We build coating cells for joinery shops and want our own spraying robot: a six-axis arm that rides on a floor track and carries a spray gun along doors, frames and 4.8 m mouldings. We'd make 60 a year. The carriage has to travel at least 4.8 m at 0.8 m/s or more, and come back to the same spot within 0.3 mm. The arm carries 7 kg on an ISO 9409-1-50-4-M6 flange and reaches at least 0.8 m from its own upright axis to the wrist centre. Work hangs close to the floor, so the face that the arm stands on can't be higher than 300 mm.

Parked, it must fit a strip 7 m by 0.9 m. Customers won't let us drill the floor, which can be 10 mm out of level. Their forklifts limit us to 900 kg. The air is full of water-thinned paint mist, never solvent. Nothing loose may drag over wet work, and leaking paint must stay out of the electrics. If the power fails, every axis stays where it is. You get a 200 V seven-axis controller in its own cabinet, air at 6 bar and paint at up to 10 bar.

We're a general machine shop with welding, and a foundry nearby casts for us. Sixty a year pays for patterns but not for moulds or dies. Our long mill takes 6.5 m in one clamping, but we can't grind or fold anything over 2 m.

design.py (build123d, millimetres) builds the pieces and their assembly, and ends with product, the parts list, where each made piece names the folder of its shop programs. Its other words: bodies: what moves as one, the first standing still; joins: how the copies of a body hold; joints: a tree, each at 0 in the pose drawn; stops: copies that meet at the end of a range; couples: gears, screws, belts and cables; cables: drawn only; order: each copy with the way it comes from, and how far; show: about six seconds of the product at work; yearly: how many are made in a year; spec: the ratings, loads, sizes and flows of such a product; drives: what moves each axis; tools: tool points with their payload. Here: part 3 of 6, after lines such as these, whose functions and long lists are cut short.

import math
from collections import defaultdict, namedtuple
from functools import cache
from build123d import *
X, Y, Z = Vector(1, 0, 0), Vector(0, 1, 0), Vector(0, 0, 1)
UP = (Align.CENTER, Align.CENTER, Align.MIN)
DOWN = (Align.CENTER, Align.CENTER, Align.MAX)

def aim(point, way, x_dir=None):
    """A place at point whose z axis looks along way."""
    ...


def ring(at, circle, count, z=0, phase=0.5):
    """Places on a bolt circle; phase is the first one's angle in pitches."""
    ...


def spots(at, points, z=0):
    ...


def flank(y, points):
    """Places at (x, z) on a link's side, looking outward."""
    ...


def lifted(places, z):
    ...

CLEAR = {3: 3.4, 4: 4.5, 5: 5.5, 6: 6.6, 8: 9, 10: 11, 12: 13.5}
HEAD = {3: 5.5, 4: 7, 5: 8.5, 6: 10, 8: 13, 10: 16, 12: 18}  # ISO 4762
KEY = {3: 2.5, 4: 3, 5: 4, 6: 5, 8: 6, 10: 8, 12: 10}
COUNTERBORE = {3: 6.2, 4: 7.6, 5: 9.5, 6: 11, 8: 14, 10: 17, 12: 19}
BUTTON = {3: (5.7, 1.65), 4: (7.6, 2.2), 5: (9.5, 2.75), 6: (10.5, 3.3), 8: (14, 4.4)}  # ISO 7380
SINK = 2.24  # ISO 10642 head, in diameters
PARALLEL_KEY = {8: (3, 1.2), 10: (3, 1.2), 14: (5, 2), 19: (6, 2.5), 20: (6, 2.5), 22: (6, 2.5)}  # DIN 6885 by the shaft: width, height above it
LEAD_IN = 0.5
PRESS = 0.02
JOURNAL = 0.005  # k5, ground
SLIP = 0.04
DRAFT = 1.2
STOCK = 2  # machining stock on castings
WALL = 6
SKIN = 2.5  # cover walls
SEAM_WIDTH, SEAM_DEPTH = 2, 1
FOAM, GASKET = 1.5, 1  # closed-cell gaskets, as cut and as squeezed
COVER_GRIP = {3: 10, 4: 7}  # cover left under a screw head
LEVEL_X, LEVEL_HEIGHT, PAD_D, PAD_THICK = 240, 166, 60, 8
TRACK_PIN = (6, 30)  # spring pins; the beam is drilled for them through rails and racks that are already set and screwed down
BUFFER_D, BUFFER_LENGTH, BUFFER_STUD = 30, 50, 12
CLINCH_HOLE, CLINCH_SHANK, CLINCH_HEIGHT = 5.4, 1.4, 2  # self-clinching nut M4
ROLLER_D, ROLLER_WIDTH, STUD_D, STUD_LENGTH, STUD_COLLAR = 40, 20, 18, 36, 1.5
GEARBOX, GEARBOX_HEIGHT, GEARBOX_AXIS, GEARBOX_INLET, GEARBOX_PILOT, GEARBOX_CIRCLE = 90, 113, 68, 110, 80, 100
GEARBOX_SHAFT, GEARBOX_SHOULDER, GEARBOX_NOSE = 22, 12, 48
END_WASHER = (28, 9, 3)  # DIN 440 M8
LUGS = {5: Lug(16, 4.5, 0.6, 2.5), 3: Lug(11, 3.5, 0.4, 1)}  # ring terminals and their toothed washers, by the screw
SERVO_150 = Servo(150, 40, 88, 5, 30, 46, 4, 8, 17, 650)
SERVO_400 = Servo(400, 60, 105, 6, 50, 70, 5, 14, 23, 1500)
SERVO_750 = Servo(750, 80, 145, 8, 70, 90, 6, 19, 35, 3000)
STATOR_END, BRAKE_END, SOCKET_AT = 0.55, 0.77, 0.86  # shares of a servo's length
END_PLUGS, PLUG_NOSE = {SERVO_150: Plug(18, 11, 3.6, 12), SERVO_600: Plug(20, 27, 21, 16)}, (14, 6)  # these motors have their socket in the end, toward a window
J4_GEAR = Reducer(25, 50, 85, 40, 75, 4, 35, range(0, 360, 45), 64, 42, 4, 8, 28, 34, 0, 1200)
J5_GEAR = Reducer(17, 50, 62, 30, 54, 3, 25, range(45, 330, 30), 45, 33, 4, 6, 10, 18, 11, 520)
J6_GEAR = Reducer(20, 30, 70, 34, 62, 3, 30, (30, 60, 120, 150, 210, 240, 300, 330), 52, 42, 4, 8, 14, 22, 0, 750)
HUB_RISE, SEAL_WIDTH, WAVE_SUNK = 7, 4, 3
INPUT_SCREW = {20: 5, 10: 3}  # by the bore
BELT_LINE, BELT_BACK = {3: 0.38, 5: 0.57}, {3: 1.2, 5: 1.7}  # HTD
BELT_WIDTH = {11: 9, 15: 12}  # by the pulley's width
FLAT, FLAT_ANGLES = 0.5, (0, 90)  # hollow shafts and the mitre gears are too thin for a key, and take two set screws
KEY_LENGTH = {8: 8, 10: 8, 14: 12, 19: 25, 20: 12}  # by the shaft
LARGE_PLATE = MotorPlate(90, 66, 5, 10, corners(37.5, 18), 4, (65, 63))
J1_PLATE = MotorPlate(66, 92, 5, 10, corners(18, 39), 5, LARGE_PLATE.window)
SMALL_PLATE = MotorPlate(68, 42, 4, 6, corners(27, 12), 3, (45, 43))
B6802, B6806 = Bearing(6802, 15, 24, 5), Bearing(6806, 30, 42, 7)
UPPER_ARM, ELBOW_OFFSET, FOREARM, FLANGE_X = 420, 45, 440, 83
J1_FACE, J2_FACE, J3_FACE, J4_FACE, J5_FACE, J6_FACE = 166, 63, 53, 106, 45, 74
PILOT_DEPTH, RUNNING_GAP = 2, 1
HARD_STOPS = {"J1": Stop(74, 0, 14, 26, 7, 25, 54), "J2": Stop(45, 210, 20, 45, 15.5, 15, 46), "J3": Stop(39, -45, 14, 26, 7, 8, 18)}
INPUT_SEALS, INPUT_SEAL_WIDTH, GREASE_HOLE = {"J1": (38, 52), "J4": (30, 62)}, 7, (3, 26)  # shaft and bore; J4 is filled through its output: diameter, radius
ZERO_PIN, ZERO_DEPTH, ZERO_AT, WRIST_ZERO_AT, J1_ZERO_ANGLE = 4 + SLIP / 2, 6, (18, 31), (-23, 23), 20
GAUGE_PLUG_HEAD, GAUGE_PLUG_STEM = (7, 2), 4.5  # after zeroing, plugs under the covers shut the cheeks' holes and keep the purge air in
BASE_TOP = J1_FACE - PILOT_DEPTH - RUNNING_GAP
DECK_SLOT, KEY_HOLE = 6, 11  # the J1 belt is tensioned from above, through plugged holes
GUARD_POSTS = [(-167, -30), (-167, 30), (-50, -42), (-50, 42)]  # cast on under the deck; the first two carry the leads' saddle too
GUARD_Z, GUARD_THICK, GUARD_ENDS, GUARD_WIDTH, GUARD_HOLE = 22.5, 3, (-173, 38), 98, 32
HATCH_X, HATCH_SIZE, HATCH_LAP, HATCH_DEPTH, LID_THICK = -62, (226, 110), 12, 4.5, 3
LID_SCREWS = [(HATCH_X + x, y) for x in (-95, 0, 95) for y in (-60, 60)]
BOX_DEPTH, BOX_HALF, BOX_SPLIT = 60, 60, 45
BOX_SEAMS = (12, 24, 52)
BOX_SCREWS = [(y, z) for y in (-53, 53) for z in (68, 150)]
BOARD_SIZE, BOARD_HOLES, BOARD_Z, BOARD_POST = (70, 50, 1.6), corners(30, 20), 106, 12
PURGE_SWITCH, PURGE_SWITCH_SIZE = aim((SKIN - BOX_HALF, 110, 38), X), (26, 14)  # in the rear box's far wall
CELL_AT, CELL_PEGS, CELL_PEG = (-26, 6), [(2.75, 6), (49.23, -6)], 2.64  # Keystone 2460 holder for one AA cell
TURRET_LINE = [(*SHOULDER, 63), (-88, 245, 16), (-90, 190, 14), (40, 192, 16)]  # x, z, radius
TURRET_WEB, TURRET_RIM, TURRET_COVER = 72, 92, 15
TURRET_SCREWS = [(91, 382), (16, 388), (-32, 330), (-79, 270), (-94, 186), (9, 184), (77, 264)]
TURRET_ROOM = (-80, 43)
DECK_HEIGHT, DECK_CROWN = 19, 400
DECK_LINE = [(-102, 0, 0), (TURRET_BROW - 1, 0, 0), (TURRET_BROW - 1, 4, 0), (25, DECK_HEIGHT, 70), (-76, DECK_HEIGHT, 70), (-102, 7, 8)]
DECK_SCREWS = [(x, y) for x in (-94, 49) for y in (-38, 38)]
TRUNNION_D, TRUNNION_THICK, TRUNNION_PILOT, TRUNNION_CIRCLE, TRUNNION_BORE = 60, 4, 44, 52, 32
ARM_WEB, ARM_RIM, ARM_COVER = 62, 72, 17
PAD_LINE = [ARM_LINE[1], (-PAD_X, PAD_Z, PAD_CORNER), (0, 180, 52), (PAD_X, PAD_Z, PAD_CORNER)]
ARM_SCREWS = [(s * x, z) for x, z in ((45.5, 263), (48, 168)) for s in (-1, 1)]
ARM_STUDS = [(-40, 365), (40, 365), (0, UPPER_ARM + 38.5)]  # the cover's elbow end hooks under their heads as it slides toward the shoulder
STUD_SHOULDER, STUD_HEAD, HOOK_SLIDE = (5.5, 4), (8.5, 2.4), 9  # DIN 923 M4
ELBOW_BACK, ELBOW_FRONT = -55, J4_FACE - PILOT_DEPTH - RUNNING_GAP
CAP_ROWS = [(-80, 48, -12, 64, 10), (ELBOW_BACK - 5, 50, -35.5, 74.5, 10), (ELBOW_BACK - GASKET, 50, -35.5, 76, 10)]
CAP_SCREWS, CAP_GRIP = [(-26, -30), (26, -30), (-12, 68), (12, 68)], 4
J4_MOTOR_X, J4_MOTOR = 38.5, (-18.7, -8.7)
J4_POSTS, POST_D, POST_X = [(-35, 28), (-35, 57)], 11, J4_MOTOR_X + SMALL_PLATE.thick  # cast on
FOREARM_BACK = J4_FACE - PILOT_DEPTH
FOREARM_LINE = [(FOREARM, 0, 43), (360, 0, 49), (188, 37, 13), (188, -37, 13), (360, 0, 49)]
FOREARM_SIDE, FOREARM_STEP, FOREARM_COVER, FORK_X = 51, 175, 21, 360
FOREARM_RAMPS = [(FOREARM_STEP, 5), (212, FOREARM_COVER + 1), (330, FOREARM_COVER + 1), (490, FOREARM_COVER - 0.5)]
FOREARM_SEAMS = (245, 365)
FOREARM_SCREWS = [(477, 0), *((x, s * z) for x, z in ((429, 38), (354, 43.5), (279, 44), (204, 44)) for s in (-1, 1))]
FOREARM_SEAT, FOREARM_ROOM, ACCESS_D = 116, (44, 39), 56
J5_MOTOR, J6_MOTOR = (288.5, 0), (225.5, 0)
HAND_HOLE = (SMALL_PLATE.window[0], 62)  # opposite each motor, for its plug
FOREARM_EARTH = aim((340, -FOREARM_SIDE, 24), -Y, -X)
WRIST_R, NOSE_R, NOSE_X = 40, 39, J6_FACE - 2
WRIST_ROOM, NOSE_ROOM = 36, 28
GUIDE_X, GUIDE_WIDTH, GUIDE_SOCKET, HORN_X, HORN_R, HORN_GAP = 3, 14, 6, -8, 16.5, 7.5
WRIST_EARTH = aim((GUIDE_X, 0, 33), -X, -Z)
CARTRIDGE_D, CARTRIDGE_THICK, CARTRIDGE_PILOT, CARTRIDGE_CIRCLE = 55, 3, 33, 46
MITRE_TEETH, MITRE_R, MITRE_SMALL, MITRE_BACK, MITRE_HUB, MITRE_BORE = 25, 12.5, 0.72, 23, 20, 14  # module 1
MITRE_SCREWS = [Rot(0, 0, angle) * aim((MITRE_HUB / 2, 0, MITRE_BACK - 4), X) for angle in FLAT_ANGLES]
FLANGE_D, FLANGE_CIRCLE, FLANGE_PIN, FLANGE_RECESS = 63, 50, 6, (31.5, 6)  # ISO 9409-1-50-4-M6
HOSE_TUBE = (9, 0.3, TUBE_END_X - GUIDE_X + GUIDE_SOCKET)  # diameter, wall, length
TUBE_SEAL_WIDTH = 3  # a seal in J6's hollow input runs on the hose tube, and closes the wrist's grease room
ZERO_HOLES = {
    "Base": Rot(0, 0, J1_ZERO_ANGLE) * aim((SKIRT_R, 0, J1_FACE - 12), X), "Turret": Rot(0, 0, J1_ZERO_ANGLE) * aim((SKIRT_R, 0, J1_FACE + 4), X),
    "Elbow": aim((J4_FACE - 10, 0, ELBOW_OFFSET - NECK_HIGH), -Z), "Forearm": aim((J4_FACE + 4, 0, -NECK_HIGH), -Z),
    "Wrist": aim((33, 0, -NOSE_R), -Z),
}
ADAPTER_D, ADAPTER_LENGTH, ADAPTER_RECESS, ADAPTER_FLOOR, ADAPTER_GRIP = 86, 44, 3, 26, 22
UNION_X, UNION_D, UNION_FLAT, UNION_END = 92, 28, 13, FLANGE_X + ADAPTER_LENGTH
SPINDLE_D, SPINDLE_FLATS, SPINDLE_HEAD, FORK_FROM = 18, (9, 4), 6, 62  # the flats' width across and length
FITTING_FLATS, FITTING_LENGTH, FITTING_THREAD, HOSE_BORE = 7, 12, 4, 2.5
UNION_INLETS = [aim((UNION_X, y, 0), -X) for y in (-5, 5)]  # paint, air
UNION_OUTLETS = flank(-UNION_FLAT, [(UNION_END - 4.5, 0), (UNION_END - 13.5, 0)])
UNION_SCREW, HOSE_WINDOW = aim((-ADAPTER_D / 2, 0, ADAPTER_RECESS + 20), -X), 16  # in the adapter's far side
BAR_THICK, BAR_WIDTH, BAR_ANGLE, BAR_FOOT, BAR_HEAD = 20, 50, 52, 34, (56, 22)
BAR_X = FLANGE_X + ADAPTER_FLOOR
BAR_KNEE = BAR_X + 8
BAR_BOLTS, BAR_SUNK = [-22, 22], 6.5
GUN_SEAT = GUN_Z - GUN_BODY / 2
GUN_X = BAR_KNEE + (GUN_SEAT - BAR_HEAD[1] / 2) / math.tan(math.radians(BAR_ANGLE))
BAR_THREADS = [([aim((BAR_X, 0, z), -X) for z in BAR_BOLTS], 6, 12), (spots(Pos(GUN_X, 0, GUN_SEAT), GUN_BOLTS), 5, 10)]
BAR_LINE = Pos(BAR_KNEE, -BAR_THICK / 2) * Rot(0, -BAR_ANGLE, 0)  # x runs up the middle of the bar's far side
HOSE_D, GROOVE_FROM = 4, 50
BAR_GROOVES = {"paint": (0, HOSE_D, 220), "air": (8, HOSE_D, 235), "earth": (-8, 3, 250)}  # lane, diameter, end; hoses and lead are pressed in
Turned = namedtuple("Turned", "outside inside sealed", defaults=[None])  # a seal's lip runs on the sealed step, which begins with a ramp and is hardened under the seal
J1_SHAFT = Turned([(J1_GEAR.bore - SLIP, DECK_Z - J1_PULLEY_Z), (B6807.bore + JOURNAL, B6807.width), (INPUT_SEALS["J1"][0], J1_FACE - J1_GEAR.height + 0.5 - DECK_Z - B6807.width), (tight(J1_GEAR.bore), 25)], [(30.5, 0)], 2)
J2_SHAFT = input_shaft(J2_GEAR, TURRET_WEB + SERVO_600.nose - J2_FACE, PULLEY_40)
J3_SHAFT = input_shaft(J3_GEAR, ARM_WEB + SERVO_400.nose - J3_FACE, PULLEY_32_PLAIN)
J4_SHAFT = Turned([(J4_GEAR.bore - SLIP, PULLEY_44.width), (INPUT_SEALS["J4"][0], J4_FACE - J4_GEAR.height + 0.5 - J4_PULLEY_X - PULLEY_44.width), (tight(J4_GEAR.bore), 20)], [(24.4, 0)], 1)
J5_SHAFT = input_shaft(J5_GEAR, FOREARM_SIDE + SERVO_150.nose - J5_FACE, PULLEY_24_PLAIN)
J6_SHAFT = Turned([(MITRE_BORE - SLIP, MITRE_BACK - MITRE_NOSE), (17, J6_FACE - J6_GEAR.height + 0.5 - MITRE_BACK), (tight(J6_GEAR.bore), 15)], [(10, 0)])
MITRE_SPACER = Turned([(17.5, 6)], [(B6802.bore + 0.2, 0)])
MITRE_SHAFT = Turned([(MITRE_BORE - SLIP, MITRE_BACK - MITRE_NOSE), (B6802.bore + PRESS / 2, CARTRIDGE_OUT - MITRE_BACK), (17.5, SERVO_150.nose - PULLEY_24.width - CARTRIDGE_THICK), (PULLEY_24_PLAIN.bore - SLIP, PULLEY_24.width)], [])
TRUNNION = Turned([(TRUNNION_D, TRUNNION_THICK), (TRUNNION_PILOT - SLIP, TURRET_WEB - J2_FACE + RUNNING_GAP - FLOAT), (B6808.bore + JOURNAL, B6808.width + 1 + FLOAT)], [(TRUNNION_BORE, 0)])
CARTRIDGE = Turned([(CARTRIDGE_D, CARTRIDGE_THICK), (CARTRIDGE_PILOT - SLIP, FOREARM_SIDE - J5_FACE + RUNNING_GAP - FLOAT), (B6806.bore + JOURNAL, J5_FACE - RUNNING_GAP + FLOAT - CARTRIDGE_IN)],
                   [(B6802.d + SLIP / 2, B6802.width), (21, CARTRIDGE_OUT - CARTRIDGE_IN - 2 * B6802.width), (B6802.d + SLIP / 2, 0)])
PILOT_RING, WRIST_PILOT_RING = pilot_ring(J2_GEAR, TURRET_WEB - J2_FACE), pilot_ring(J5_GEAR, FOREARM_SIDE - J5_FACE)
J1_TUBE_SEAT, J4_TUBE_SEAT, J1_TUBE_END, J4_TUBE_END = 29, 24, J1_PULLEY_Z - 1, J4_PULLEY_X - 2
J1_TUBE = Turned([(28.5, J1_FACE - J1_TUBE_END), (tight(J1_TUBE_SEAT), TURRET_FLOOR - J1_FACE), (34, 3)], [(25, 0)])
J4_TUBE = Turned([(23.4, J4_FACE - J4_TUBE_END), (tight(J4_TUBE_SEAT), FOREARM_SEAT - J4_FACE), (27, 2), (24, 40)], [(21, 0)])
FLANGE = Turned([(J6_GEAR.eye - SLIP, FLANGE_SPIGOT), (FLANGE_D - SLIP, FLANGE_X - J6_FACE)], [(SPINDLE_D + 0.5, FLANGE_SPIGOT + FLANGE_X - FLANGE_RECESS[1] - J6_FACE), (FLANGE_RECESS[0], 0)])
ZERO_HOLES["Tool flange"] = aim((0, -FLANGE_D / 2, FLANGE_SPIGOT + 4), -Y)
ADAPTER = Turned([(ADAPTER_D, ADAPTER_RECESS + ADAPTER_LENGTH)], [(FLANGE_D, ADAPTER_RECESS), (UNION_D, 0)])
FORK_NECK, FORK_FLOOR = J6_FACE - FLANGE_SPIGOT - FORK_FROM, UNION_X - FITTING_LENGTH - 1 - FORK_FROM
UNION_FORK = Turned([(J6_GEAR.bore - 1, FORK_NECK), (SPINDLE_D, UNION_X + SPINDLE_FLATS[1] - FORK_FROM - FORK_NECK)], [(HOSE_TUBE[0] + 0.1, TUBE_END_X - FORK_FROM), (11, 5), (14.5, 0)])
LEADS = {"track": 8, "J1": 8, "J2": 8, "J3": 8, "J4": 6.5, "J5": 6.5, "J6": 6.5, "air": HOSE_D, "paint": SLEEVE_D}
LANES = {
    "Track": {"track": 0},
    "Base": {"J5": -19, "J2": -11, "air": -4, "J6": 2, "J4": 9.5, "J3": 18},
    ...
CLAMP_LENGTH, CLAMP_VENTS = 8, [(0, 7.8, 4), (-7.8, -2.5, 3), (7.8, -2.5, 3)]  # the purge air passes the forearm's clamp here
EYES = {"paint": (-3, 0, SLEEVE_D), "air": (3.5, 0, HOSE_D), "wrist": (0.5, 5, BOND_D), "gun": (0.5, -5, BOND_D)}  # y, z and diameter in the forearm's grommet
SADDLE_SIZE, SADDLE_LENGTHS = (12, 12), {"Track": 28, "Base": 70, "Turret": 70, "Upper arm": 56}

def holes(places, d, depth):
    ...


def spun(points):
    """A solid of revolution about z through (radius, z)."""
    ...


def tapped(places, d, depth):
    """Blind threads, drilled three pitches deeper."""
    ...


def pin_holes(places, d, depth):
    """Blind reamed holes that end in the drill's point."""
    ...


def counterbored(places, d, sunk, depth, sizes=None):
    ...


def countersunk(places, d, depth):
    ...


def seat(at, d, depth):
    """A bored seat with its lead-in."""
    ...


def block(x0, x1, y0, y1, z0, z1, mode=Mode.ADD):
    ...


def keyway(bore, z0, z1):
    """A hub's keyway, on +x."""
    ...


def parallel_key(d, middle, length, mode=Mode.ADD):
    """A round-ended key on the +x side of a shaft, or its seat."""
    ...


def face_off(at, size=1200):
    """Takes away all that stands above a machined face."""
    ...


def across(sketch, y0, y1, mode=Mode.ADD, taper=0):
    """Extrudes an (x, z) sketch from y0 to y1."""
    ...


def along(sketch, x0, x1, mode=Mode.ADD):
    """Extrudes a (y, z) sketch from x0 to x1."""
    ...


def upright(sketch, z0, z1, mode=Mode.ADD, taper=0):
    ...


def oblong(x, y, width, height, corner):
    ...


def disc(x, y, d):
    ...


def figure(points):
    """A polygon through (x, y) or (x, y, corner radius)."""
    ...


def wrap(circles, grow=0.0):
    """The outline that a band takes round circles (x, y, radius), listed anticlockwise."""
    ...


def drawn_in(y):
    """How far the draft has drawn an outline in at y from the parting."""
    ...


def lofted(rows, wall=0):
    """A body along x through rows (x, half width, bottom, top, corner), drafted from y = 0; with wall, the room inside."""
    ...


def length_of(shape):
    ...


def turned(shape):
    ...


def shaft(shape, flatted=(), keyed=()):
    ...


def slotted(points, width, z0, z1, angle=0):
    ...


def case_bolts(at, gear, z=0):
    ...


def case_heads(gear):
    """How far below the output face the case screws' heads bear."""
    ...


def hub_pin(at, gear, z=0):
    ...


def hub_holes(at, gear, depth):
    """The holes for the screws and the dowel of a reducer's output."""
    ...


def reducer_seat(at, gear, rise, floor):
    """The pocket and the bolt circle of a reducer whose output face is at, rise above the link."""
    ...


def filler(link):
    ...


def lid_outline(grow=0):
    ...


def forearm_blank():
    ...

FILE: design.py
@cache
def forearm_casting():
    gap, (half, high) = J5_FACE + RUNNING_GAP, FOREARM_ROOM
    room = [(FOREARM_SEAT + 1, half, -46, 46, 24), (165, half, -45, 45, 14), (180, half, -high, high, 6), (FORK_X - WALL, half, -high, high, 6)]
    with BuildPart() as casting:
        add(forearm_blank())
        add(lofted(room), mode=Mode.SUBTRACT)
        upright(oblong(FORK_X + 100, 0, 200, 2 * gap, 6), -60, 60, Mode.SUBTRACT)
        across(disc(FOREARM, 0, J5_GEAR.hub), J5_FACE - STOCK, gap)
        for side, motor in ((1, J5_MOTOR), (-1, J6_MOTOR)):
            across(oblong(*motor, *SMALL_PLATE.window, 3), 0, side * 60, Mode.SUBTRACT)
            across(oblong(*motor, *HAND_HOLE, 8), 0, -side * 60, Mode.SUBTRACT)
        along(disc(0, 0, ACCESS_D), FORK_X - 10, FORK_X + 1, Mode.SUBTRACT)
    return casting.part


@cache
def make_forearm():
    drive, free = flank(FOREARM_SIDE, [(FOREARM, 0)])[0], flank(-FOREARM_SIDE, [(FOREARM, 0)])[0]
    rear, inner = aim((FOREARM_BACK, 0, 0), -X), aim((FOREARM_SEAT, 0, 0), X)
    with BuildPart() as forearm:
        add(forearm_casting())
        face_off(rear)
        seat(rear, J4_GEAR.hub, PILOT_DEPTH)
        holes(lifted([inner], 1), J4_GEAR.hub_circle + 8, 1)
        holes([inner], J4_TUBE_SEAT, 12)
        hub_holes(inner, J4_GEAR, 12)
        for side, motor in ((1, J5_MOTOR), (-1, J6_MOTOR)):
            face_off(aim((0, side * FOREARM_SIDE, 0), side * Y))
            tapped(flank(side * FOREARM_SIDE, FOREARM_SCREWS), 3, 7)
            holes(spots(flank(side * FOREARM_SIDE, [motor])[0], SMALL_PLATE.slots), 3, 8)
        across(disc(FOREARM, 0, J5_GEAR.hub + 2), 0, J5_FACE, Mode.SUBTRACT)
        seat(drive, J5_GEAR.eye, 10)
        hub_holes(drive, J5_GEAR, 10)
        seat(free, CARTRIDGE_PILOT, 10)
        holes(ring(free, CARTRIDGE_CIRCLE, 4), 3, 10)
        holes(spots(free, [WRIST_ZERO_AT]), ZERO_PIN, 10)
        holes([ZERO_HOLES["Forearm"]], ZERO_PIN, ZERO_DEPTH)
        filler("Forearm")
        holes([aim((J4_FACE, 0, GREASE_HOLE[1]), -X)], GREASE_HOLE[0], (FOREARM_SEAT - J4_FACE) / 2)
        holes([FOREARM_EARTH], 5, 8)
    return forearm.part


@cache
def wrist_blank():
    with BuildPart() as blank:
        for side in (-1, 1):
            across(disc(0, 0, 2 * WRIST_R), 0, side * (J5_FACE - RUNNING_GAP + STOCK), taper=DRAFT)
        along(disc(0, 0, 2 * NOSE_R), 0, NOSE_X + STOCK)
    return blank.part


@cache
def wrist_casting():
    with BuildPart() as casting:
        add(wrist_blank())
        across(disc(0, 0, J5_GEAR.d - 2 * STOCK), J5_FACE - J5_GEAR.height + STOCK, 50, Mode.SUBTRACT)
        across(disc(0, 0, WRIST_ROOM), -50, 50, Mode.SUBTRACT)
        along(disc(0, 0, J6_GEAR.d - 2 * STOCK), J6_FACE - J6_GEAR.height + STOCK, 80, Mode.SUBTRACT)
        along(disc(0, 0, NOSE_ROOM - 2 * STOCK), 0, 80, Mode.SUBTRACT)
    return casting.part


@cache
def make_wrist():
    half = J5_FACE - RUNNING_GAP
    with BuildPart() as wrist:
        add(wrist_casting())
        for at in (aim((0, half, 0), Y), aim((0, -half, 0), -Y), aim((NOSE_X, 0, 0), X)):
            face_off(at)
        reducer_seat(aim((0, J5_FACE, 0), Y), J5_GEAR, RUNNING_GAP, None)
        reducer_seat(aim((J6_FACE, 0, 0), X), J6_GEAR, J6_FACE - NOSE_X, None)
        seat(aim((0, -half, 0), -Y), B6806.d - PRESS, B6806.width)
        along(disc(0, 0, NOSE_ROOM), 0, NOSE_X, Mode.SUBTRACT)
        block(-50, GUIDE_X, -GUIDE_WIDTH / 2, GUIDE_WIDTH / 2, -50, 50, Mode.SUBTRACT)
        pin_holes(flank(-half, [WRIST_ZERO_AT]), ZERO_PIN, ZERO_DEPTH)
        holes([ZERO_HOLES["Wrist"]], ZERO_PIN, ZERO_DEPTH)
        filler("Wrist")
        tapped([WRIST_EARTH], 3, 7)
    return wrist.part


@cache
def make_hose_guide():
    """It closes the gears' room; hoses and earth leads wrap one of its two horns as J5 bends, and a tunnel leads to the wrist's earth lug."""
    d, wall, _ = HOSE_TUBE
    floor, lug = GUIDE_X - GUIDE_SOCKET, WRIST_EARTH.position.Z - LUGS[3].reach - 1
    with BuildSketch() as way:
        with Locations((HORN_X, 0)):
            Rectangle(WRIST_R, 2 * WRIST_R, align=(Align.MAX, Align.CENTER))
            Rectangle(2 * (floor - HORN_X), HORN_GAP)
        with Locations(*((HORN_X, s * (HORN_R + HORN_GAP / 2)) for s in (-1, 1))):
            Circle(HORN_R, mode=Mode.SUBTRACT)
    with BuildPart() as guide:
        across(disc(0, 0, 2 * WRIST_R - 2), 0.1 - GUIDE_WIDTH / 2, GUIDE_WIDTH / 2 - 0.1)
        face_off(aim((GUIDE_X, 0, 0), X))
        across(way.sketch, wall - d / 2, d / 2 - wall, Mode.SUBTRACT)
        holes([aim((GUIDE_X, 0, 0), X)], d + 0.2, GUIDE_SOCKET)
        across(figure([(HORN_X - 4, 0), (floor - 2, 0), (floor - 2, 5), (GUIDE_X - 1, lug - 4), (GUIDE_X - 1, lug), (floor, lug)]), -1.5, 1.5, Mode.SUBTRACT)
        block(floor, GUIDE_X, -4, 4, lug, WRIST_R, Mode.SUBTRACT)
    return guide.part


# ================================================================ covers and gaskets
def side_cover(line, rim, height, edge, screws, screw, ramps=None):
    """A dished cover on z = 0, with its screws sunk into the rounded edge."""
    shapes = []
    for inset in (0, SKIN):
        with BuildPart() as dish:
            upright(wrap(line, drawn_in(rim) - inset), 0, height - inset)
            fillet(dish.edges().group_by(Axis.Z)[-1], edge - inset)
            if ramps:
                across(figure([*((x, z - inset) for x, z in ramps), (ramps[-1][0], 50), (ramps[0][0], 50)]), -60, 60, Mode.SUBTRACT)
            if inset:
                holes(spots(Pos(0, 0, height), screws), COUNTERBORE[screw] + 4, height)
        shapes.append(dish.part)
    with BuildPart() as cover:
        add(shapes[0])
        add(shapes[1], mode=Mode.SUBTRACT)
        counterbored(spots(Pos(0, 0, height), screws), screw, height - COVER_GRIP[screw], height)
    return cover.part


def gasket(outline, window, screws, screw, boss):
    with BuildSketch() as opening:
        add(window)
        with Locations(*screws):
            Circle(boss, mode=Mode.SUBTRACT)
    with BuildPart() as piece:
        upright(outline, 0, FOAM)
        upright(opening.sketch, 0, FOAM, Mode.SUBTRACT)
        holes(spots(Pos(0, 0, FOAM), screws), CLEAR[screw], FOAM)
    return piece.part


def side_gasket(line, rim, screws, screw):
    return gasket(wrap(line, drawn_in(rim)), wrap(line, drawn_in(rim) - 4), screws, screw, screw + 1.5)


@cache
def make_right_turret_cover():
    return side_cover(TURRET_LINE, TURRET_RIM, TURRET_COVER, 9, TURRET_SCREWS, 4)


@cache
def make_left_turret_cover():
    with BuildPart() as cover:
        add(make_right_turret_cover())
        mirror(about=Plane.YZ, mode=Mode.REPLACE)
    return cover.part


@cache
def make_upper_arm_cover():
    """Inside its elbow end, three forked hooks ride up their ramps under the studs' heads and draw it onto the gasket."""
    neck, thick = STUD_SHOULDER[0] + 0.4, STUD_SHOULDER[1] - GASKET
    with BuildPart() as hooks:
        for x, y in ARM_STUDS:
            along(figure([(y - 4, 0), (y + 8, 0), (y + 8, thick), (y - 1, thick), (y - 4, thick - 1)]), x - 7, x + 7)
            upright(oblong(x, y + 1 - neck, neck, 3 * neck, neck / 2 - 0.05), 0, thick, Mode.SUBTRACT)
        upright(wrap(PAD_LINE, drawn_in(ARM_RIM) - SKIN / 2), 0, thick, Mode.INTERSECT)
    with BuildPart() as cover:
        add(side_cover(PAD_LINE, ARM_RIM, ARM_COVER, 11, ARM_SCREWS, 4))
        add(hooks.part)
    return cover.part


@cache
def make_forearm_cover():
    with BuildPart() as cover:
        add(side_cover(FOREARM_LINE, FOREARM_SIDE, FOREARM_COVER, 11, FOREARM_SCREWS, 3, FOREARM_RAMPS))
        for x in FOREARM_SEAMS:
            block(x, x + SEAM_WIDTH, -60, 60, FOREARM_COVER - SEAM_DEPTH, FOREARM_COVER + 1, Mode.SUBTRACT)
    return cover.part


@cache
def make_turret_gasket():
    return side_gasket(TURRET_LINE, TURRET_RIM, TURRET_SCREWS, 4)


@cache
def make_upper_arm_gasket():
    with BuildPart() as piece:
        add(side_gasket(PAD_LINE, ARM_RIM, ARM_SCREWS + ARM_STUDS, 4))
        holes(spots(Pos(0, 0, FOAM), ARM_STUDS), STUD_SHOULDER[0] + 0.5, FOAM)
    return piece.part


@cache
def make_forearm_gasket():
    return side_gasket(FOREARM_LINE, FOREARM_SIDE, FOREARM_SCREWS, 3)


@cache
def make_cap_gasket():
    _, half, bottom, top, corner = CAP_ROWS[-1]
    outline, window = (oblong(0, (bottom + top) / 2, 2 * (half - inset), top - bottom - 2 * inset - 2, corner - inset) for inset in (0, 4))
    return gasket(outline, window, CAP_SCREWS, 3, 5)


@cache
def make_box_gasket():
    return gasket(box_outline(), box_outline(4), BOX_SCREWS, 4, 5.5)


@cache
def make_lid_gasket():
    return gasket(lid_outline(), lid_outline(-HATCH_LAP), LID_SCREWS, 3, 4)


@cache
def make_deck_cover():
    half = J2_FACE + RUNNING_GAP - 1.5  # bedded between the cast cheeks in sealant, which isn't drawn
    roof = SKIN + 0.5
    with BuildPart() as room:
        across(figure([(x, z - roof, corner) for x, z, corner in DECK_LINE]), SKIN - half, half)
        along(disc(0, DECK_HEIGHT - roof - DECK_CROWN, 2 * DECK_CROWN), *TURRET_ROOM, Mode.INTERSECT)
    with BuildPart() as cover:
        across(figure(DECK_LINE), -half, half)
        along(disc(0, DECK_HEIGHT - DECK_CROWN, 2 * DECK_CROWN), -DECK_CROWN, DECK_CROWN, Mode.INTERSECT)
        add(room.part, mode=Mode.SUBTRACT)
        counterbored(spots(Pos(0, 0, 20), DECK_SCREWS), 3, 17, 20)
    return cover.part


@cache
def make_elbow_cap():
    rear = aim((CAP_ROWS[0][0], 0, 0), -X, -Y)
    depth = ELBOW_BACK - CAP_ROWS[0][0]
    with BuildPart() as room:
        add(lofted(CAP_ROWS, SKIN + 1))
        face_off(rear * Pos(0, 0, -SKIN))
        holes(spots(rear, CAP_SCREWS), COUNTERBORE[3] + 4, depth)
    with BuildPart() as cap:
        add(lofted(CAP_ROWS))
        fillet(cap.faces().sort_by(Axis.X)[0].edges(), 4)
        add(room.part, mode=Mode.SUBTRACT)
        counterbored(spots(rear, CAP_SCREWS), 3, depth - CAP_GRIP, depth)
    return cap.part


def box_outline(inset=0):
    low = BOX_SPLIT + 0.5
    return oblong(0, (low + BASE_TOP) / 2, 2 * (BOX_HALF - inset), BASE_TOP - low - 2 * inset, max(5 - inset, 3))


@cache
def make_rear_box():
    """The base's rear face is z = 0; y is the height above the arm's seat."""
    posts = spots(aim((0, BOARD_Z, BOX_DEPTH - SKIN - BOARD_POST), -Z), BOARD_HOLES)
    with BuildPart() as room:
        upright(box_outline(SKIN), 0, BOX_DEPTH - SKIN)
        holes(spots(Pos(0, 0, BOX_DEPTH), BOX_SCREWS), COUNTERBORE[4] + 4, BOX_DEPTH)
        holes(posts, 7, BOARD_POST)
    with BuildPart() as box:
        upright(box_outline(), GASKET, BOX_DEPTH)
        fillet(box.edges().group_by(Axis.Z)[-1], 3)
        for z in BOX_SEAMS:
            upright(box_outline(-1) - box_outline(SEAM_DEPTH), z, z + SEAM_WIDTH, Mode.SUBTRACT)
        add(room.part, mode=Mode.SUBTRACT)
        counterbored(spots(Pos(0, 0, BOX_DEPTH), BOX_SCREWS), 4, BOX_DEPTH - 8, BOX_DEPTH)
        holes(posts, 2.3, BOARD_POST - 2)
        holes([PURGE_SWITCH], CLEAR[6], SKIN)
    return box.part


@cache
def make_base_lid():
    with BuildPart() as lid:
        upright(lid_outline(), 0, LID_THICK)
        countersunk(spots(Pos(0, 0, LID_THICK), LID_SCREWS), 3, LID_THICK)
    return lid.part


@cache
def make_belt_guard():
    """It keeps the leads from the J1 belt and its pulleys."""
    back, front = GUARD_ENDS
    top = Pos(0, 0, GUARD_THICK)
    with BuildPart() as guard:
        upright(oblong((back + front) / 2, 0, front - back, GUARD_WIDTH, 10), 0, GUARD_THICK)
        holes([top], GUARD_HOLE, GUARD_THICK)
        holes(spots(top, GUARD_POSTS[:2]), CLEAR[4], GUARD_THICK)
        countersunk(spots(top, GUARD_POSTS[2:]), 4, GUARD_THICK)
    return guard.part


@cache
def make_battery_board():
    with BuildPart() as board:
        Box(*BOARD_SIZE, align=UP)
        holes(spots(Pos(0, 0, BOARD_SIZE[2]), BOARD_HOLES), 3.2, BOARD_SIZE[2])
        holes(spots(Pos(*CELL_AT, BOARD_SIZE[2]), CELL_PEGS), CELL_PEG, BOARD_SIZE[2])
    return board.part


# ================================================================ drive parts of the arm
def motor_holes(servo, thick):
    holes([Pos(0, 0, thick)], servo.pilot + 0.3, thick)
    holes(ring(Pos(0, 0, thick), servo.circle, 4), servo.screw, thick)


def motor_plate(plate, servo):
    with BuildPart() as piece:
        upright(oblong(0, 0, plate.length, plate.width, plate.corner), 0, plate.thick)
        motor_holes(servo, plate.thick)
        slotted(plate.slots, CLEAR[plate.screw], 0, plate.thick)
    return piece.part


@cache
def make_large_motor_plate():
    return motor_plate(LARGE_PLATE, SERVO_400)

@cache
def make_small_motor_plate():
    return motor_plate(SMALL_PLATE, SERVO_150)


@cache
def make_j1_motor_plate():
    with BuildPart() as plate:
        upright(oblong(0, 0, J1_PLATE.length, J1_PLATE.width, J1_PLATE.corner), 0, J1_PLATE.thick)
        motor_holes(SERVO_400, J1_PLATE.thick)
        holes(spots(Pos(0, 0, J1_PLATE.thick), J1_PLATE.slots), J1_PLATE.screw, J1_PLATE.thick)
    return plate.part


@cache
def make_j4_motor_plate():
    posts = [(y - J4_MOTOR[0], z - J4_MOTOR[1]) for y, z in J4_POSTS]
    half, thick, side, top = SERVO_150.frame / 2, SMALL_PLATE.thick, posts[1][0] - 5, posts[1][1] + 6.5
    with BuildPart() as plate:
        upright(figure([(side, -half, 3), (half, -half, 3), (half, half, 3), (0, 36, 8), (-4, top, 4), (side, top, 4)]), 0, thick)
        motor_holes(SERVO_150, thick)
        slotted(posts, CLEAR[4], 0, thick, 90)
    return plate.part


@cache
def make_j1_shaft():
    return shaft(J1_SHAFT, flatted=[0])


@cache
def make_j2_shaft():
    return shaft(J2_SHAFT, keyed=[0, 2])


@cache
def make_j3_shaft():
    return shaft(J3_SHAFT, keyed=[0, 2])


@cache
def make_j4_shaft():
    return shaft(J4_SHAFT, flatted=[0])


@cache
def make_j5_shaft():
    return shaft(J5_SHAFT, keyed=[0, 2])


@cache
def make_j6_shaft():
    return shaft(J6_SHAFT, flatted=[0])


@cache
def make_mitre_shaft():
    return shaft(MITRE_SHAFT, flatted=[0], keyed=[3])


@cache
def make_mitre_spacer():
    return turned(MITRE_SPACER)


@cache
def make_pilot_ring():
    return turned(PILOT_RING)


@cache
def make_wrist_pilot_ring():
    return turned(WRIST_PILOT_RING)


@cache
def make_j1_cable_tube():
    return turned(J1_TUBE)


@cache
def make_j4_cable_tube():
    return turned(J4_TUBE)


@cache
def make_hose_tube():
    d, wall, length = HOSE_TUBE
    with BuildPart() as tube:
        Cylinder(d / 2, length, align=DOWN)
        holes([Pos()], d - 2 * wall, length)
    return tube.part


@cache
def make_trunnion():
    with BuildPart() as trunnion:
        add(turned(TRUNNION))
        holes(ring(Pos(0, 0, TRUNNION_THICK), TRUNNION_CIRCLE, 4), CLEAR[4], TRUNNION_THICK)
    return trunnion.part


@cache
def make_wrist_trunnion():
    with BuildPart() as trunnion:
        add(turned(CARTRIDGE))
        holes(ring(Pos(0, 0, CARTRIDGE_THICK), CARTRIDGE_CIRCLE, 4), CLEAR[3], CARTRIDGE_THICK)
    return trunnion.part


@cache
def make_tool_flange():
    front, thick = Pos(0, 0, length_of(FLANGE)), FLANGE_X - J6_FACE
    with BuildPart() as flange:
        add(turned(FLANGE))
        counterbored(ring(front, J6_GEAR.hub_circle, J6_GEAR.count), 4, 4.5, thick)
        holes(ring(front, FLANGE_CIRCLE, 4), 6, thick)
        holes(ring(front, FLANGE_CIRCLE, 1, phase=0), FLANGE_PIN + SLIP / 4, thick)
        holes(hub_pin(front, J6_GEAR), J6_GEAR.hub_screw + SLIP / 2, thick)
        holes([ZERO_HOLES["Tool flange"]], ZERO_PIN, ZERO_DEPTH)
    return flange.part


# ================================================================ tool
@cache
def make_tool_adapter():
    total, floor = length_of(ADAPTER), ADAPTER_RECESS + ADAPTER_FLOOR
    with BuildPart() as adapter:
        add(turned(ADAPTER))
        block(-BAR_THICK / 2 - 0.3, BAR_THICK / 2 + 0.3, -ADAPTER_D, ADAPTER_D, floor, total, Mode.SUBTRACT)
        block(-ADAPTER_D, 0, -HOSE_WINDOW / 2, HOSE_WINDOW / 2, floor, total, Mode.SUBTRACT)
        holes([UNION_SCREW], 6, ADAPTER_D / 2)
        counterbored(ring(Pos(0, 0, total), FLANGE_CIRCLE, 4), 6, total - ADAPTER_RECESS - ADAPTER_GRIP, total)
        counterbored([aim((0, z, ADAPTER_RECESS), -Z) for z in BAR_BOLTS], 6, BAR_SUNK, ADAPTER_FLOOR)
        holes(ring(Pos(0, 0, total), FLANGE_CIRCLE, 1, phase=0), FLANGE_PIN - PRESS, total)
    return adapter.part


@cache
def make_union_fork():
    """The hoses spread inside it to their fittings; its prongs hold the union's spindle still."""
    half, total = SPINDLE_FLATS[0] / 2 + 0.1, length_of(UNION_FORK)
    with BuildPart() as fork:
        add(turned(UNION_FORK))
        block(-SPINDLE_D, SPINDLE_D, -half, half, FORK_FLOOR, total, Mode.SUBTRACT)
    return fork.part


def bar_outline():
    slope = math.tan(math.radians(BAR_ANGLE))
    half = BAR_WIDTH / 2 / math.cos(math.radians(BAR_ANGLE))
    back, front = GUN_X - BAR_HEAD[0] / 2, GUN_X + BAR_HEAD[0] / 2

    def edge(x, side):
        return x, (x - BAR_KNEE) * slope + side * half, 10

    toe, clear = FLANGE_X + ADAPTER_LENGTH, UNION_D / 2 + 1
    notch = [(BAR_X, clear), (UNION_END + 0.5, clear, 1.5), (UNION_END + 0.5, -clear, 1.5), (BAR_X, -clear)]  # round the rotary union
    return figure([(BAR_X, -BAR_FOOT), (toe, -BAR_FOOT), edge(toe, -1), edge(front, -1), (front, GUN_SEAT), (back, GUN_SEAT), edge(back, 1), edge(BAR_X, 1)[:2], *notch])


@cache
def make_tool_bar():
    with BuildPart() as bar:
        across(bar_outline(), -BAR_THICK / 2, BAR_THICK / 2)
        for lane, d, end in BAR_GROOVES.values():
            with BuildSketch(Plane(BAR_LINE * aim(((GROOVE_FROM + end) / 2, 0, lane), -Y))):
                SlotCenterToCenter(end - GROOVE_FROM, d)
            extrude(amount=-d - 1, mode=Mode.SUBTRACT)
        for thread in BAR_THREADS:
            tapped(*thread)
    return bar.part


# ================================================================ bought parts
def shank(d, length):
    tip = min(0.12 * d, 0.6)
    return [(d / 2, tip - length), (d / 2 - tip, -length), (0, -length)]


def hexagon(flats, z0, z1, mode=Mode.ADD):
    with BuildSketch() as sketch:
        RegularPolygon(flats / 2, 6, major_radius=False)
    upright(sketch.sketch, z0, z1, mode)


def socketed(points, key, deep):
    with BuildPart() as screw:
        add(spun(points))
        hexagon(key, points[0][1] - deep, points[0][1], Mode.SUBTRACT)
    return screw.part


@cache
def make_cap_screw(d, length):
    r = HEAD[d] / 2
    return socketed([(0, d), (r - d / 12, d), (r, 0.9 * d), (r, 0), (d / 2, 0), *shank(d, length)], KEY[d], 0.55 * d)


@cache
def make_button_screw(d, length):
    wide, high = BUTTON[d]
    return socketed([(0, high), (0.22 * wide, high), (0.44 * wide, 0.45 * high), (wide / 2, 0.15 * high), (wide / 2, 0), (d / 2, 0), *shank(d, length)], 0.6 * d, 0.6 * high)


@cache
def make_sunk_screw(d, length):
    r = SINK * d / 2
    return socketed([(0, 0), (r, 0), (d / 2, d / 2 - r), *shank(d, length)], 0.6 * d, 0.4 * d)


@cache
def make_set_screw(d, length):
    return socketed([(0, 0), (d / 2, 0), *shank(d, length)], d / 2, 0.4 * length)


@cache
def make_board_screw():
    return socketed([(0, 2.2), (2, 2.2), (2.8, 1.2), (2.8, 0), (1.45, 0), *shank(2.9, 9.5)], 2, 1.2)


def thin_nut(d, flats, high):
    with BuildPart() as nut:
        hexagon(flats, 0, high)
        add(spun([(d / 2, 0), (flats / 2, 0), (0.6 * flats, 2), (0.6 * flats, high - 2), (flats / 2, high), (d / 2, high)]), mode=Mode.INTERSECT)
    return nut.part


def sleeve(d, bore, z0, z1):
    return spun([(bore / 2, z0), (d / 2, z0), (d / 2, z1), (bore / 2, z1)])


@cache
def make_levelling_nut():
    return thin_nut(20, 30, 10)


@cache
def make_stud_nut():
    return thin_nut(STUD_D, 27, 9)


@cache
def make_levelling_foot():
    return socketed([(0, LEVEL_HEIGHT), (9, LEVEL_HEIGHT), (10, LEVEL_HEIGHT - 1), (10, PAD_THICK), (PAD_D / 2 - 2, PAD_THICK), (PAD_D / 2, PAD_THICK - 2), (PAD_D / 2, 0), (0, 0)], 10, 10)


@cache
def make_buffer():
    return spun([(0, BUFFER_LENGTH), (BUFFER_D / 2 - 6, BUFFER_LENGTH), (BUFFER_D / 2 - 1, BUFFER_LENGTH - 5), (BUFFER_D / 2, 0), (4, 0), *shank(8, BUFFER_STUD)])


@cache
def make_dowel(d, length):
    return spun([(0, 0), (d / 2 - 0.6, 0), (d / 2, 0.6), (d / 2, length - 0.6), (d / 2 - 0.6, length), (0, length)])


@cache
def make_stop_pin(axis):
    return make_dowel(HARD_STOPS[axis].pin, HARD_STOPS[axis].length)


@cache
def make_base_washer():
    return sleeve(20, 10.5, 0, 2)


@cache
def make_end_washer():
    return sleeve(*END_WASHER[:2], 0, END_WASHER[2])


@cache
def make_slot_washer():
    return sleeve(10, 5.3, 0, 1)


@cache
def make_toothed_washer(d):
    return sleeve(2 * d, d + 0.3, 0, LUGS[d].washer)


@cache
def make_cable_clamp():
    with BuildPart() as clamp:
        Cylinder(J4_TUBE.inside[0][0] / 2 + 0.3, CLAMP_LENGTH, align=DOWN)
        for *lane, d in [*((*lane, LEADS[lead]) for lead, lane in LANES["Forearm"].items()), *CLAMP_VENTS]:
            holes([Pos(*lane)], d, CLAMP_LENGTH)
    return clamp.part


def saddle_screws(name):
    return [(side * (SADDLE_LENGTHS[name] / 2 - 5), 0) for side in (-1, 1)]


@cache
def make_cable_saddle(name):
    width, height = SADDLE_SIZE
    with BuildPart() as saddle:
        Box(SADDLE_LENGTHS[name], width, height, align=UP)
        for lead, lane in LANES[name].items():
            holes([aim((lane, width / 2, height / 2), Y)], LEADS[lead], width)
        holes(spots(Pos(0, 0, height), saddle_screws(name)), CLEAR[4], height)
    return saddle.part


@cache
def make_tube_mouth():
    """The leads bend over its flare, clear of the steel."""
    out, bore, flare = J1_TUBE.outside[0][0] / 2, J1_TUBE.inside[0][0] / 2, 7
    with BuildPart() as mouth:
        with BuildSketch(Plane.XZ):
            with BuildLine():
                Polyline((out - 0.4, -flare), (out, -flare), (out, 0), (bore + 0.03, 0), (bore + 0.03, 8), (bore - 0.3, 8), (bore - 0.6, 1.5))
                TangentArc((bore - 0.6, 1.5), (out - 0.4, -flare), tangent=(0, -1))
            make_face()
        revolve(axis=Axis.Z)
    return mouth.part


@cache
def make_trunnion_liner():
    r, length = TRUNNION_BORE / 2, length_of(TRUNNION)
    return spun([(r + 0.5, 1.5), (r + 3, 1.5), (r + 3, 0), (r + 0.03, 0), (r + 0.03, -length), (r - 0.4, -length), (r - 0.8, 1 - length), (r - 0.8, 0)])


@cache
def make_blanking_plug():
    r = KEY_HOLE / 2 + 0.3
    return spun([(0, 0), (r, 0), (r, 1 - WALL), (r - 1, -WALL), (0, -WALL)])


@cache
def make_gauge_plug():
    r, tip, (head, high) = ZERO_PIN / 2 + 0.4, ZERO_PIN / 2 - 0.2, GAUGE_PLUG_HEAD
    return spun([(0, high), (head / 2, high), (head / 2, 0), (r, 0), (r, 1.5 - GAUGE_PLUG_STEM), (tip, -GAUGE_PLUG_STEM), (0, -GAUGE_PLUG_STEM)])


@cache
def make_cover_stud():
    (neck, rise), (head, high) = STUD_SHOULDER, STUD_HEAD
    with BuildPart() as stud:
        add(spun([(0, rise + high), (head / 2, rise + high), (head / 2, rise), (neck / 2, rise), (neck / 2, 0), (2, 0), *shank(4, 6)]))
        block(-head, head, -0.5, 0.5, rise + high / 2, rise + high, Mode.SUBTRACT)
    return stud.part


@cache
def make_purge_switch():
    """Its hollow stem lets it feel the air outside."""
    d, height = PURGE_SWITCH_SIZE
    return spun([(0, height), (d / 2, height), (d / 2, 0), (3, 0), (3, -9), (1, -9), (1, 0), (0, 0)])


@cache
def make_key(d):
    with BuildPart() as key:
        parallel_key(d, 0, KEY_LENGTH[d])
    return key.part


@cache
def make_spring_pin():
    """Drawn as driven, its slot shut."""
    d, length = TRACK_PIN
    return turned(Turned([(d + PRESS, length)], [(0.6 * d, 0)]))


@cache
def make_clinch_nut():
    r = CLINCH_HOLE / 2 + 0.03
    return spun([(2, CLINCH_HEIGHT), (4, CLINCH_HEIGHT), (4, 0), (r, 0), (r, -CLINCH_SHANK), (2, -CLINCH_SHANK)])


@cache
def make_earth_lug(d):
    reach, barrel, *_ = LUGS[d]
    with BuildPart() as lug:
        add(sleeve(2 * d, d + 0.3, 0, 1))
        block(d - 1, reach - 4, -1.5, 1.5, 0.1, 1)
        along(disc(0, barrel / 2, barrel), reach / 2, reach)
    return lug.part


@cache
def make_roller_stud():
    """A key in the threaded end, outside the block, turns and holds it."""
    # Drawn concentric; turning the eccentric stud sets the play
    end = STUD_COLLAR + ROLLER_WIDTH
    with BuildPart() as stud:
        add(socketed([(0, end + 0.5), (15, end + 0.5), (15, end - 2), (12, end - 2), (12, STUD_COLLAR + 2), (15, STUD_COLLAR + 2), (15, 0), (STUD_D / 2, 0), *shank(STUD_D, STUD_LENGTH)], 8, 5))
        hexagon(8, -STUD_LENGTH, 6 - STUD_LENGTH, Mode.SUBTRACT)
    return stud.part


@cache
def make_roller():
    z0, z1, r = STUD_COLLAR, STUD_COLLAR + ROLLER_WIDTH, ROLLER_D / 2
    return spun([(15.1, z0), (r - 1, z0), (r, z0 + 1), (r, z1 - 1), (r - 1, z1), (15.1, z1), (15.1, z1 - 2.05), (12.03, z1 - 2.05), (12.03, z0 + 2.05), (15.1, z0 + 2.05)])


def race(bearing, gap=0):
    r, middle = (bearing.bore + 0.32 * (bearing.d - bearing.bore)) / 2 + gap, bearing.width / 2
    return [(r, 0), (r, middle - 1), (r + 1, middle), (r, middle + 1), (r, bearing.width)]


@cache
def make_inner_ring(bearing):
    return spun([(bearing.bore / 2, 0), *race(bearing), (bearing.bore / 2, bearing.width)])


@cache
def make_outer_ring(bearing):
    return spun([(bearing.d / 2, 0), *race(bearing, 0.05), (bearing.d / 2, bearing.width)])


def servo_section(servo, z0, z1):
    """The square case, relieved at the corners for the screws."""
    upright(oblong(0, 0, servo.frame, servo.frame, 3), z0, z1)
    with Locations(*ring(Pos(0, 0, z1), servo.circle - HEAD[servo.screw] - 1.5, 4)):
        Box(30, 60, z1 - z0, align=(Align.MIN, Align.CENTER, Align.MAX), mode=Mode.SUBTRACT)


@cache
def make_stator(servo):
    back = -STATOR_END * servo.length
    with BuildPart() as stator:
        servo_section(servo, back, -servo.flange)
        upright(oblong(0, 0, servo.frame, servo.frame, 3), -servo.flange, 0)
        upright(disc(0, 0, servo.pilot), 0, 2.5)
        holes(ring(Pos(), servo.circle, 4), CLEAR[servo.screw], servo.flange)
        holes([Pos(0, 0, 2.5)], servo.shaft + 0.06, servo.length)
        holes([Pos(0, 0, -10)], servo.frame / 2 + 1, servo.length)
    return stator.part


@cache
def make_rotor(servo):
    r, magnet, back, tail = servo.shaft / 2, servo.frame / 4, 0.1 - STATOR_END * servo.length, -SOCKET_AT * servo.length
    with BuildPart() as rotor:
        add(spun([(0, servo.nose), (r - 0.4, servo.nose), (r, servo.nose - 0.4), (r, -10.1), (magnet, -10.1), (magnet, back), (r, back), (r, tail), (0, tail)]))
        parallel_key(servo.shaft, servo.nose - 1.5 - KEY_LENGTH[servo.shaft] / 2, KEY_LENGTH[servo.shaft])
    return rotor.part


@cache
def make_brake(servo):
    with BuildPart() as brake:
        servo_section(servo, -BRAKE_END * servo.length, -STATOR_END * servo.length)
        holes([Pos()], servo.shaft + 0.06, servo.length)
    return brake.part


def plug_nose(z0, z1, grip=0, mode=Mode.ADD):
    """A flat keys it."""
    d = PLUG_NOSE[0] + grip
    upright(disc(0, 0, d) & oblong(-2, 0, d + 2, 2 * d, 1), z0, z1, mode)


@cache
def make_encoder(servo):
    """The encoder's cap, with the keyed socket for power, brake and signals in its end or on +x."""
    socket = -SOCKET_AT * servo.length
    with BuildPart() as encoder:
        upright(disc(0, 0, 0.8 * servo.frame), -servo.length, -BRAKE_END * servo.length)
        chamfer(encoder.edges().group_by(Axis.Z)[0], 1.5)
        if servo in END_PLUGS:
            plug_nose(-servo.length, PLUG_NOSE[1] + 0.5 - servo.length, mode=Mode.SUBTRACT)
        else:
            block(0, servo.frame / 2, -8, 8, socket - 6, socket + 6)
        holes([Pos()], servo.shaft + 0.4, 0.5 - socket)
    return encoder.part


@cache
def make_motor_plug(axis):
    """Its elbow is swivelled toward the lead."""
    servo, _, swivel = plugs[axis]
    plug, half = END_PLUGS[servo], LEADS[axis] / 2 + 2
    with BuildPart() as elbow:
        plug_nose(0, PLUG_NOSE[1], 2 * PRESS)
        upright(disc(0, 0, plug.d), -plug.height, 0)
        with Locations(Rot(0, 0, swivel)):
            block(0, plug.reach, -half, half, -plug.height, min(half - plug.outlet, 0))
    return elbow.part


def race_end(gear):
    return -(gear.height + HUB_RISE) / 2


@cache
def make_circular_spline(gear):
    with BuildPart() as spline:
        add(sleeve(gear.d - SLIP, gear.hub - 5.8, -gear.height, race_end(gear)))
        holes(case_bolts(Pos(), gear), CLEAR[gear.screw], gear.height)
    return spline.part


@cache
def make_output_bearing(gear):
    """The outer ring of the crossed-roller bearing."""
    r, out, end = gear.hub / 2 + 0.03, (gear.d - SLIP) / 2, race_end(gear)
    with BuildPart() as outer:
        add(spun([(r, -HUB_RISE), (out, -HUB_RISE), (out, end), (r, end), (r, end + 1), (r + 2, end + 3), (r, end + 5)]))
        counterbored(case_bolts(Pos(), gear), gear.screw, case_heads(gear), gear.height)
    return outer.part


@cache
def make_flexspline(gear):
    """The flexspline's cup with the bearing's inner ring, which is the output flange."""
    r, end, eye, lip = (gear.hub - SLIP) / 2, race_end(gear), gear.eye / 2, 1 - gear.height
    with BuildPart() as cup:
        add(spun([(eye, 0), (r - 0.3, 0), (r, -0.3), (r, end + 5), (r + 2, end + 3), (r, end + 1), (r, end + 0.3), (r - 3, end + 0.3), (r - 3, lip), (r - 4, lip), (r - 4, end), (eye, end)]))
        holes(ring(Pos(), gear.hub_circle, gear.count), gear.hub_screw, 2.5 * gear.hub_screw)
        holes(hub_pin(Pos(), gear), gear.hub_screw - PRESS, 2 * gear.hub_screw)
        if gear is J4_GEAR:
            holes([Pos(0, GREASE_HOLE[1])], GREASE_HOLE[0], -end)
    return cup.part


def input_thread(gear):
    """The thread in the floor of a blind input bore: its mouth, size and depth."""
    d = INPUT_SCREW[gear.bore]
    return [Pos(0, 0, -WAVE_SUNK - gear.seat - 0.5)], d, 2 * d


@cache
def make_wave_generator(gear):
    hub, cam, back, end = gear.eye / 2 - 0.05, gear.hub / 2 - 4.08, 0.5 - gear.height, race_end(gear) - 0.1
    with BuildPart() as wave:
        add(spun([(0, -WAVE_SUNK), (hub, -WAVE_SUNK), (hub, end), (hub + 3, end), (hub + 3, back + 7), (cam, back + 7), (cam, back), (0, back)]))
        if gear.seat:
            holes([Pos(0, 0, -WAVE_SUNK)], gear.bore, gear.seat + 0.5)
            keyway(gear.bore, -WAVE_SUNK - gear.seat, 0)
            holes(*input_thread(gear))
        else:
            holes([Pos()], gear.bore, gear.height)
    return wave.part


@cache
def make_lip_seal(gear):
    r, out, top = gear.hub / 2 - 0.2, gear.d / 2 + 0.15, SEAL_WIDTH - HUB_RISE
    return spun([(out, -HUB_RISE), (out, top), (r + 1, top), (r, top - 2), (r + 1, top - 3), (r + 2.5, top - 1.2), (out - 1.2, top - 1.2), (out - 1.2, -HUB_RISE)])


@cache
def make_input_seal(axis):
    """Its open side, toward the grease, is z = 0."""
    shaft_d, bore = INPUT_SEALS[axis]
    r, out, back = shaft_d / 2 - 0.2, bore / 2 + 0.15, -INPUT_SEAL_WIDTH
    return spun([(out, 0), (out, back + 0.6), (out - 0.6, back), (r + 1, back), (r, -2.5), (r + 1, -1.5), (r + 2.5, back + 2), (out - 2, back + 2), (out - 2, 0)])


@cache
def make_hose_tube_seal():
    """Its open side, toward the grease, is z = 0."""
    r, out, back = HOSE_TUBE[0] / 2 - 0.1, J6_GEAR.bore / 2 + 0.1, TUBE_SEAL_WIDTH
    return spun([(out - 0.3, 0), (out, 0.5), (out, back), (r + 0.5, back), (r, 1), (r + 0.5, 0.5), (r + 1.1, back - 1), (out - 1, back - 1), (out - 1, 0)])


def rim_of(pulley):
    return pulley.pitch * pulley.teeth / math.tau - BELT_LINE[pulley.pitch]


def pulley_screws(pulley):
    """The mouths of the set screws, and how far in their tips lie: one on the key, or two on flats."""
    angles, rise = (FLAT_ANGLES[:1], PARALLEL_KEY[pulley.bore][1]) if pulley.bore in PARALLEL_KEY else (FLAT_ANGLES, -FLAT)
    return [Rot(0, 0, angle) * aim((rim_of(pulley), 0, pulley.width / 2), X) for angle in angles], rim_of(pulley) - pulley.bore / 2 - rise


@cache
def make_pulley(pulley):
    rim, groove = rim_of(pulley), 0.3 * pulley.pitch
    with BuildPart() as wheel:
        with BuildSketch():
            Circle(rim)
            with PolarLocations(rim - 0.3 * groove, pulley.teeth):
                Circle(groove, mode=Mode.SUBTRACT)
        extrude(amount=pulley.width)
        for z in (0, pulley.width - 0.8) if pulley.flanged else ():
            upright(disc(0, 0, 2 * rim + 4), z, z + 0.8)
        holes([Pos(0, 0, pulley.width)], pulley.bore, pulley.width)
        holes(pulley_screws(pulley)[0], pulley.screw, rim)
        if pulley.bore in PARALLEL_KEY:
            keyway(pulley.bore, 0, pulley.width)
    return wheel.part


@cache
def make_belt(first, second, span):
    """Drawn without its teeth"""
    wheels = [(0, 0, rim_of(first) + 0.02), (span, 0, rim_of(second) + 0.02)]
    edge = (first.width - BELT_WIDTH[first.width]) / 2
    with BuildPart() as belt:
        upright(wrap(wheels, BELT_BACK[first.pitch]), edge, first.width - edge)
        upright(wrap(wheels), 0, first.width, Mode.SUBTRACT)
    return belt.part


@cache
def make_mitre_gear():
    """Its apex is the origin, its hub points to +z."""
    slant = math.sqrt(0.5)
    flank_line = [(-1.6, 0.98), (-0.6, 0.88), (0, 0.71), (0.5, 0.52), (1, 0.28)]  # height above the pitch cone, half thickness

    def section(size):
        points = [Vector(MITRE_R + h * slant, s * t, MITRE_R - h * slant) * size for s in (1, -1) for h, t in flank_line[::s]]
        return Face(Wire.make_polygon(points))

    with BuildPart() as tooth:
        loft([section(MITRE_SMALL + 0.01), section(0.99)], ruled=True)
    r, z, bore = MITRE_R - 1.25 * slant, MITRE_R + 1.25 * slant, MITRE_BORE / 2
    with BuildPart() as gear:
        add(spun([(bore, MITRE_BACK), (MITRE_HUB / 2, MITRE_BACK), (MITRE_HUB / 2, z + r - MITRE_HUB / 2), (r, z), (r * MITRE_SMALL, z * MITRE_SMALL), (bore, z * MITRE_SMALL)]))
        with PolarLocations(0, MITRE_TEETH):
            add(tooth.part)
        holes(MITRE_SCREWS, 3, MITRE_HUB / 2)
    return gear.part


@cache
def make_grommet():
    """Hoses and earth leads slide through its eyes; the purge air leaves by the play round them, and keeps the mist out."""
    r, boss = ACCESS_D / 2 + 0.5, 9
    with BuildPart() as grommet:
        add(spun([(0, 0.8), (r + 2, 0.8), (r + 2, 0), (r, 0), (r, -WALL), (r - 3, -WALL), (r - 3, -1), (boss, -1), (boss, -2), (0, -2)]))
        for y, z, d in EYES.values():
            holes([Pos(y, z, 1)], d + 0.6, WALL)
    return grommet.part


def ports(mouths):
    """M5 ports, with the mouths of their passages."""
    holes(mouths, 5, FITTING_THREAD + 0.5)
    holes(mouths, HOSE_BORE, FITTING_THREAD + 1.2)


@cache
def make_hose_fitting():
    """Its nut squeezes the hose on a barb; a sealing ring lies under its shoulder."""
    with BuildPart() as fitting:
        hexagon(FITTING_FLATS, 0, 4)
        upright(disc(0, 0, FITTING_FLATS - 0.5), 4, 5)
        hexagon(FITTING_FLATS, 5, FITTING_LENGTH)
        upright(disc(0, 0, 5), -FITTING_THREAD, 0)
        add(sleeve(HOSE_D + 0.3, HOSE_BORE + 0.3, 6, FITTING_LENGTH), mode=Mode.SUBTRACT)
        holes([Pos(0, 0, FITTING_LENGTH)], 2, FITTING_LENGTH + FITTING_THREAD)
    return fitting.part


def spindle_journal(play=0, mode=Mode.ADD):
    start = UNION_X + SPINDLE_HEAD
    along(disc(0, 0, 14 + 2 * play), start, UNION_END - 2 + play, mode)
    along(disc(0, 0, 20 + 2 * play), start + 4 - play, start + 9 + play, mode)


@cache
def make_union_housing():
    """A set screw on its flat holds it in the adapter."""
    with BuildPart() as housing:
        along(disc(0, 0, UNION_D - SLIP), UNION_X + SPINDLE_HEAD + 0.5, UNION_END)
        chamfer(housing.edges().group_by(Axis.X)[-1], LEAD_IN)
        face_off(aim((0, -UNION_FLAT, 0), -Y))
        spindle_journal(0.04, Mode.SUBTRACT)
        ports(UNION_OUTLETS)
    return housing.part


@cache
def make_union_spindle():
    flats, length = SPINDLE_FLATS
    with BuildPart() as spindle:
        along(disc(0, 0, SPINDLE_D), UNION_X, UNION_X + SPINDLE_HEAD)
        for side in (-1, 1):
            block(UNION_X, UNION_X + length, -SPINDLE_D, SPINDLE_D, side * flats / 2, side * SPINDLE_D, Mode.SUBTRACT)
        spindle_journal()
        ports(UNION_INLETS)
    return spindle.part


GEARBOX_MOUTH = aim((GEARBOX_INLET, 0, -GEARBOX_AXIS), X)


@cache
def make_gearbox_case():
    with BuildPart() as case:
        upright(oblong(0, 0, GEARBOX, GEARBOX, 6), -GEARBOX_HEIGHT, 0)
        upright(disc(0, 0, GEARBOX_PILOT), 0, GEARBOX_SHOULDER - 2)
        along(disc(0, -GEARBOX_AXIS, GEARBOX - 20), 0, GEARBOX_INLET)
        along(oblong(0, -GEARBOX_AXIS, SERVO_750.frame, SERVO_750.frame, 4), GEARBOX_INLET - 18, GEARBOX_INLET)
        holes([Pos(0, 0, GEARBOX_SHOULDER)], 30.06, 100)
        holes([Pos(0, 0, -15)], 50, 20)
        holes([GEARBOX_MOUTH], SERVO_750.pilot + SLIP, 3)
        holes([GEARBOX_MOUTH], 28.06, GEARBOX_INLET)
        holes(lifted([GEARBOX_MOUTH], -38), 42, 12)
        holes(ring(Pos(), GEARBOX_CIRCLE, 4), 6, 14)
        holes(ring(GEARBOX_MOUTH, SERVO_750.circle, 4), 6, 15)
    return case.part


@cache
def make_gearbox_output():
    r = (GEARBOX_SHAFT + JOURNAL) / 2
    with BuildPart() as output:
        add(spun([(0, GEARBOX_NOSE), (r - LEAD_IN, GEARBOX_NOSE), (r, GEARBOX_NOSE - LEAD_IN), (r, GEARBOX_SHOULDER), (15, GEARBOX_SHOULDER), (15, -15.1), (24, -15.1), (24, -34.9), (15, -34.9), (15, -85), (0, -85)]))
        parallel_key(GEARBOX_SHAFT, (GEARBOX_NOSE + GEARBOX_SHOULDER) / 2, 32)
        holes([Pos(0, 0, GEARBOX_NOSE)], 8, 19)
    return output.part


@cache
def make_gearbox_input():
    with BuildPart() as hub:
        upright(disc(0, 0, 28), 16 - GEARBOX_INLET, -6)
        upright(disc(0, 0, 41.9), -49.9, -38.1)
        holes([Pos()], SERVO_750.shaft, SERVO_750.nose)
        keyway(SERVO_750.shaft, -SERVO_750.nose, 0)
    return hub.part
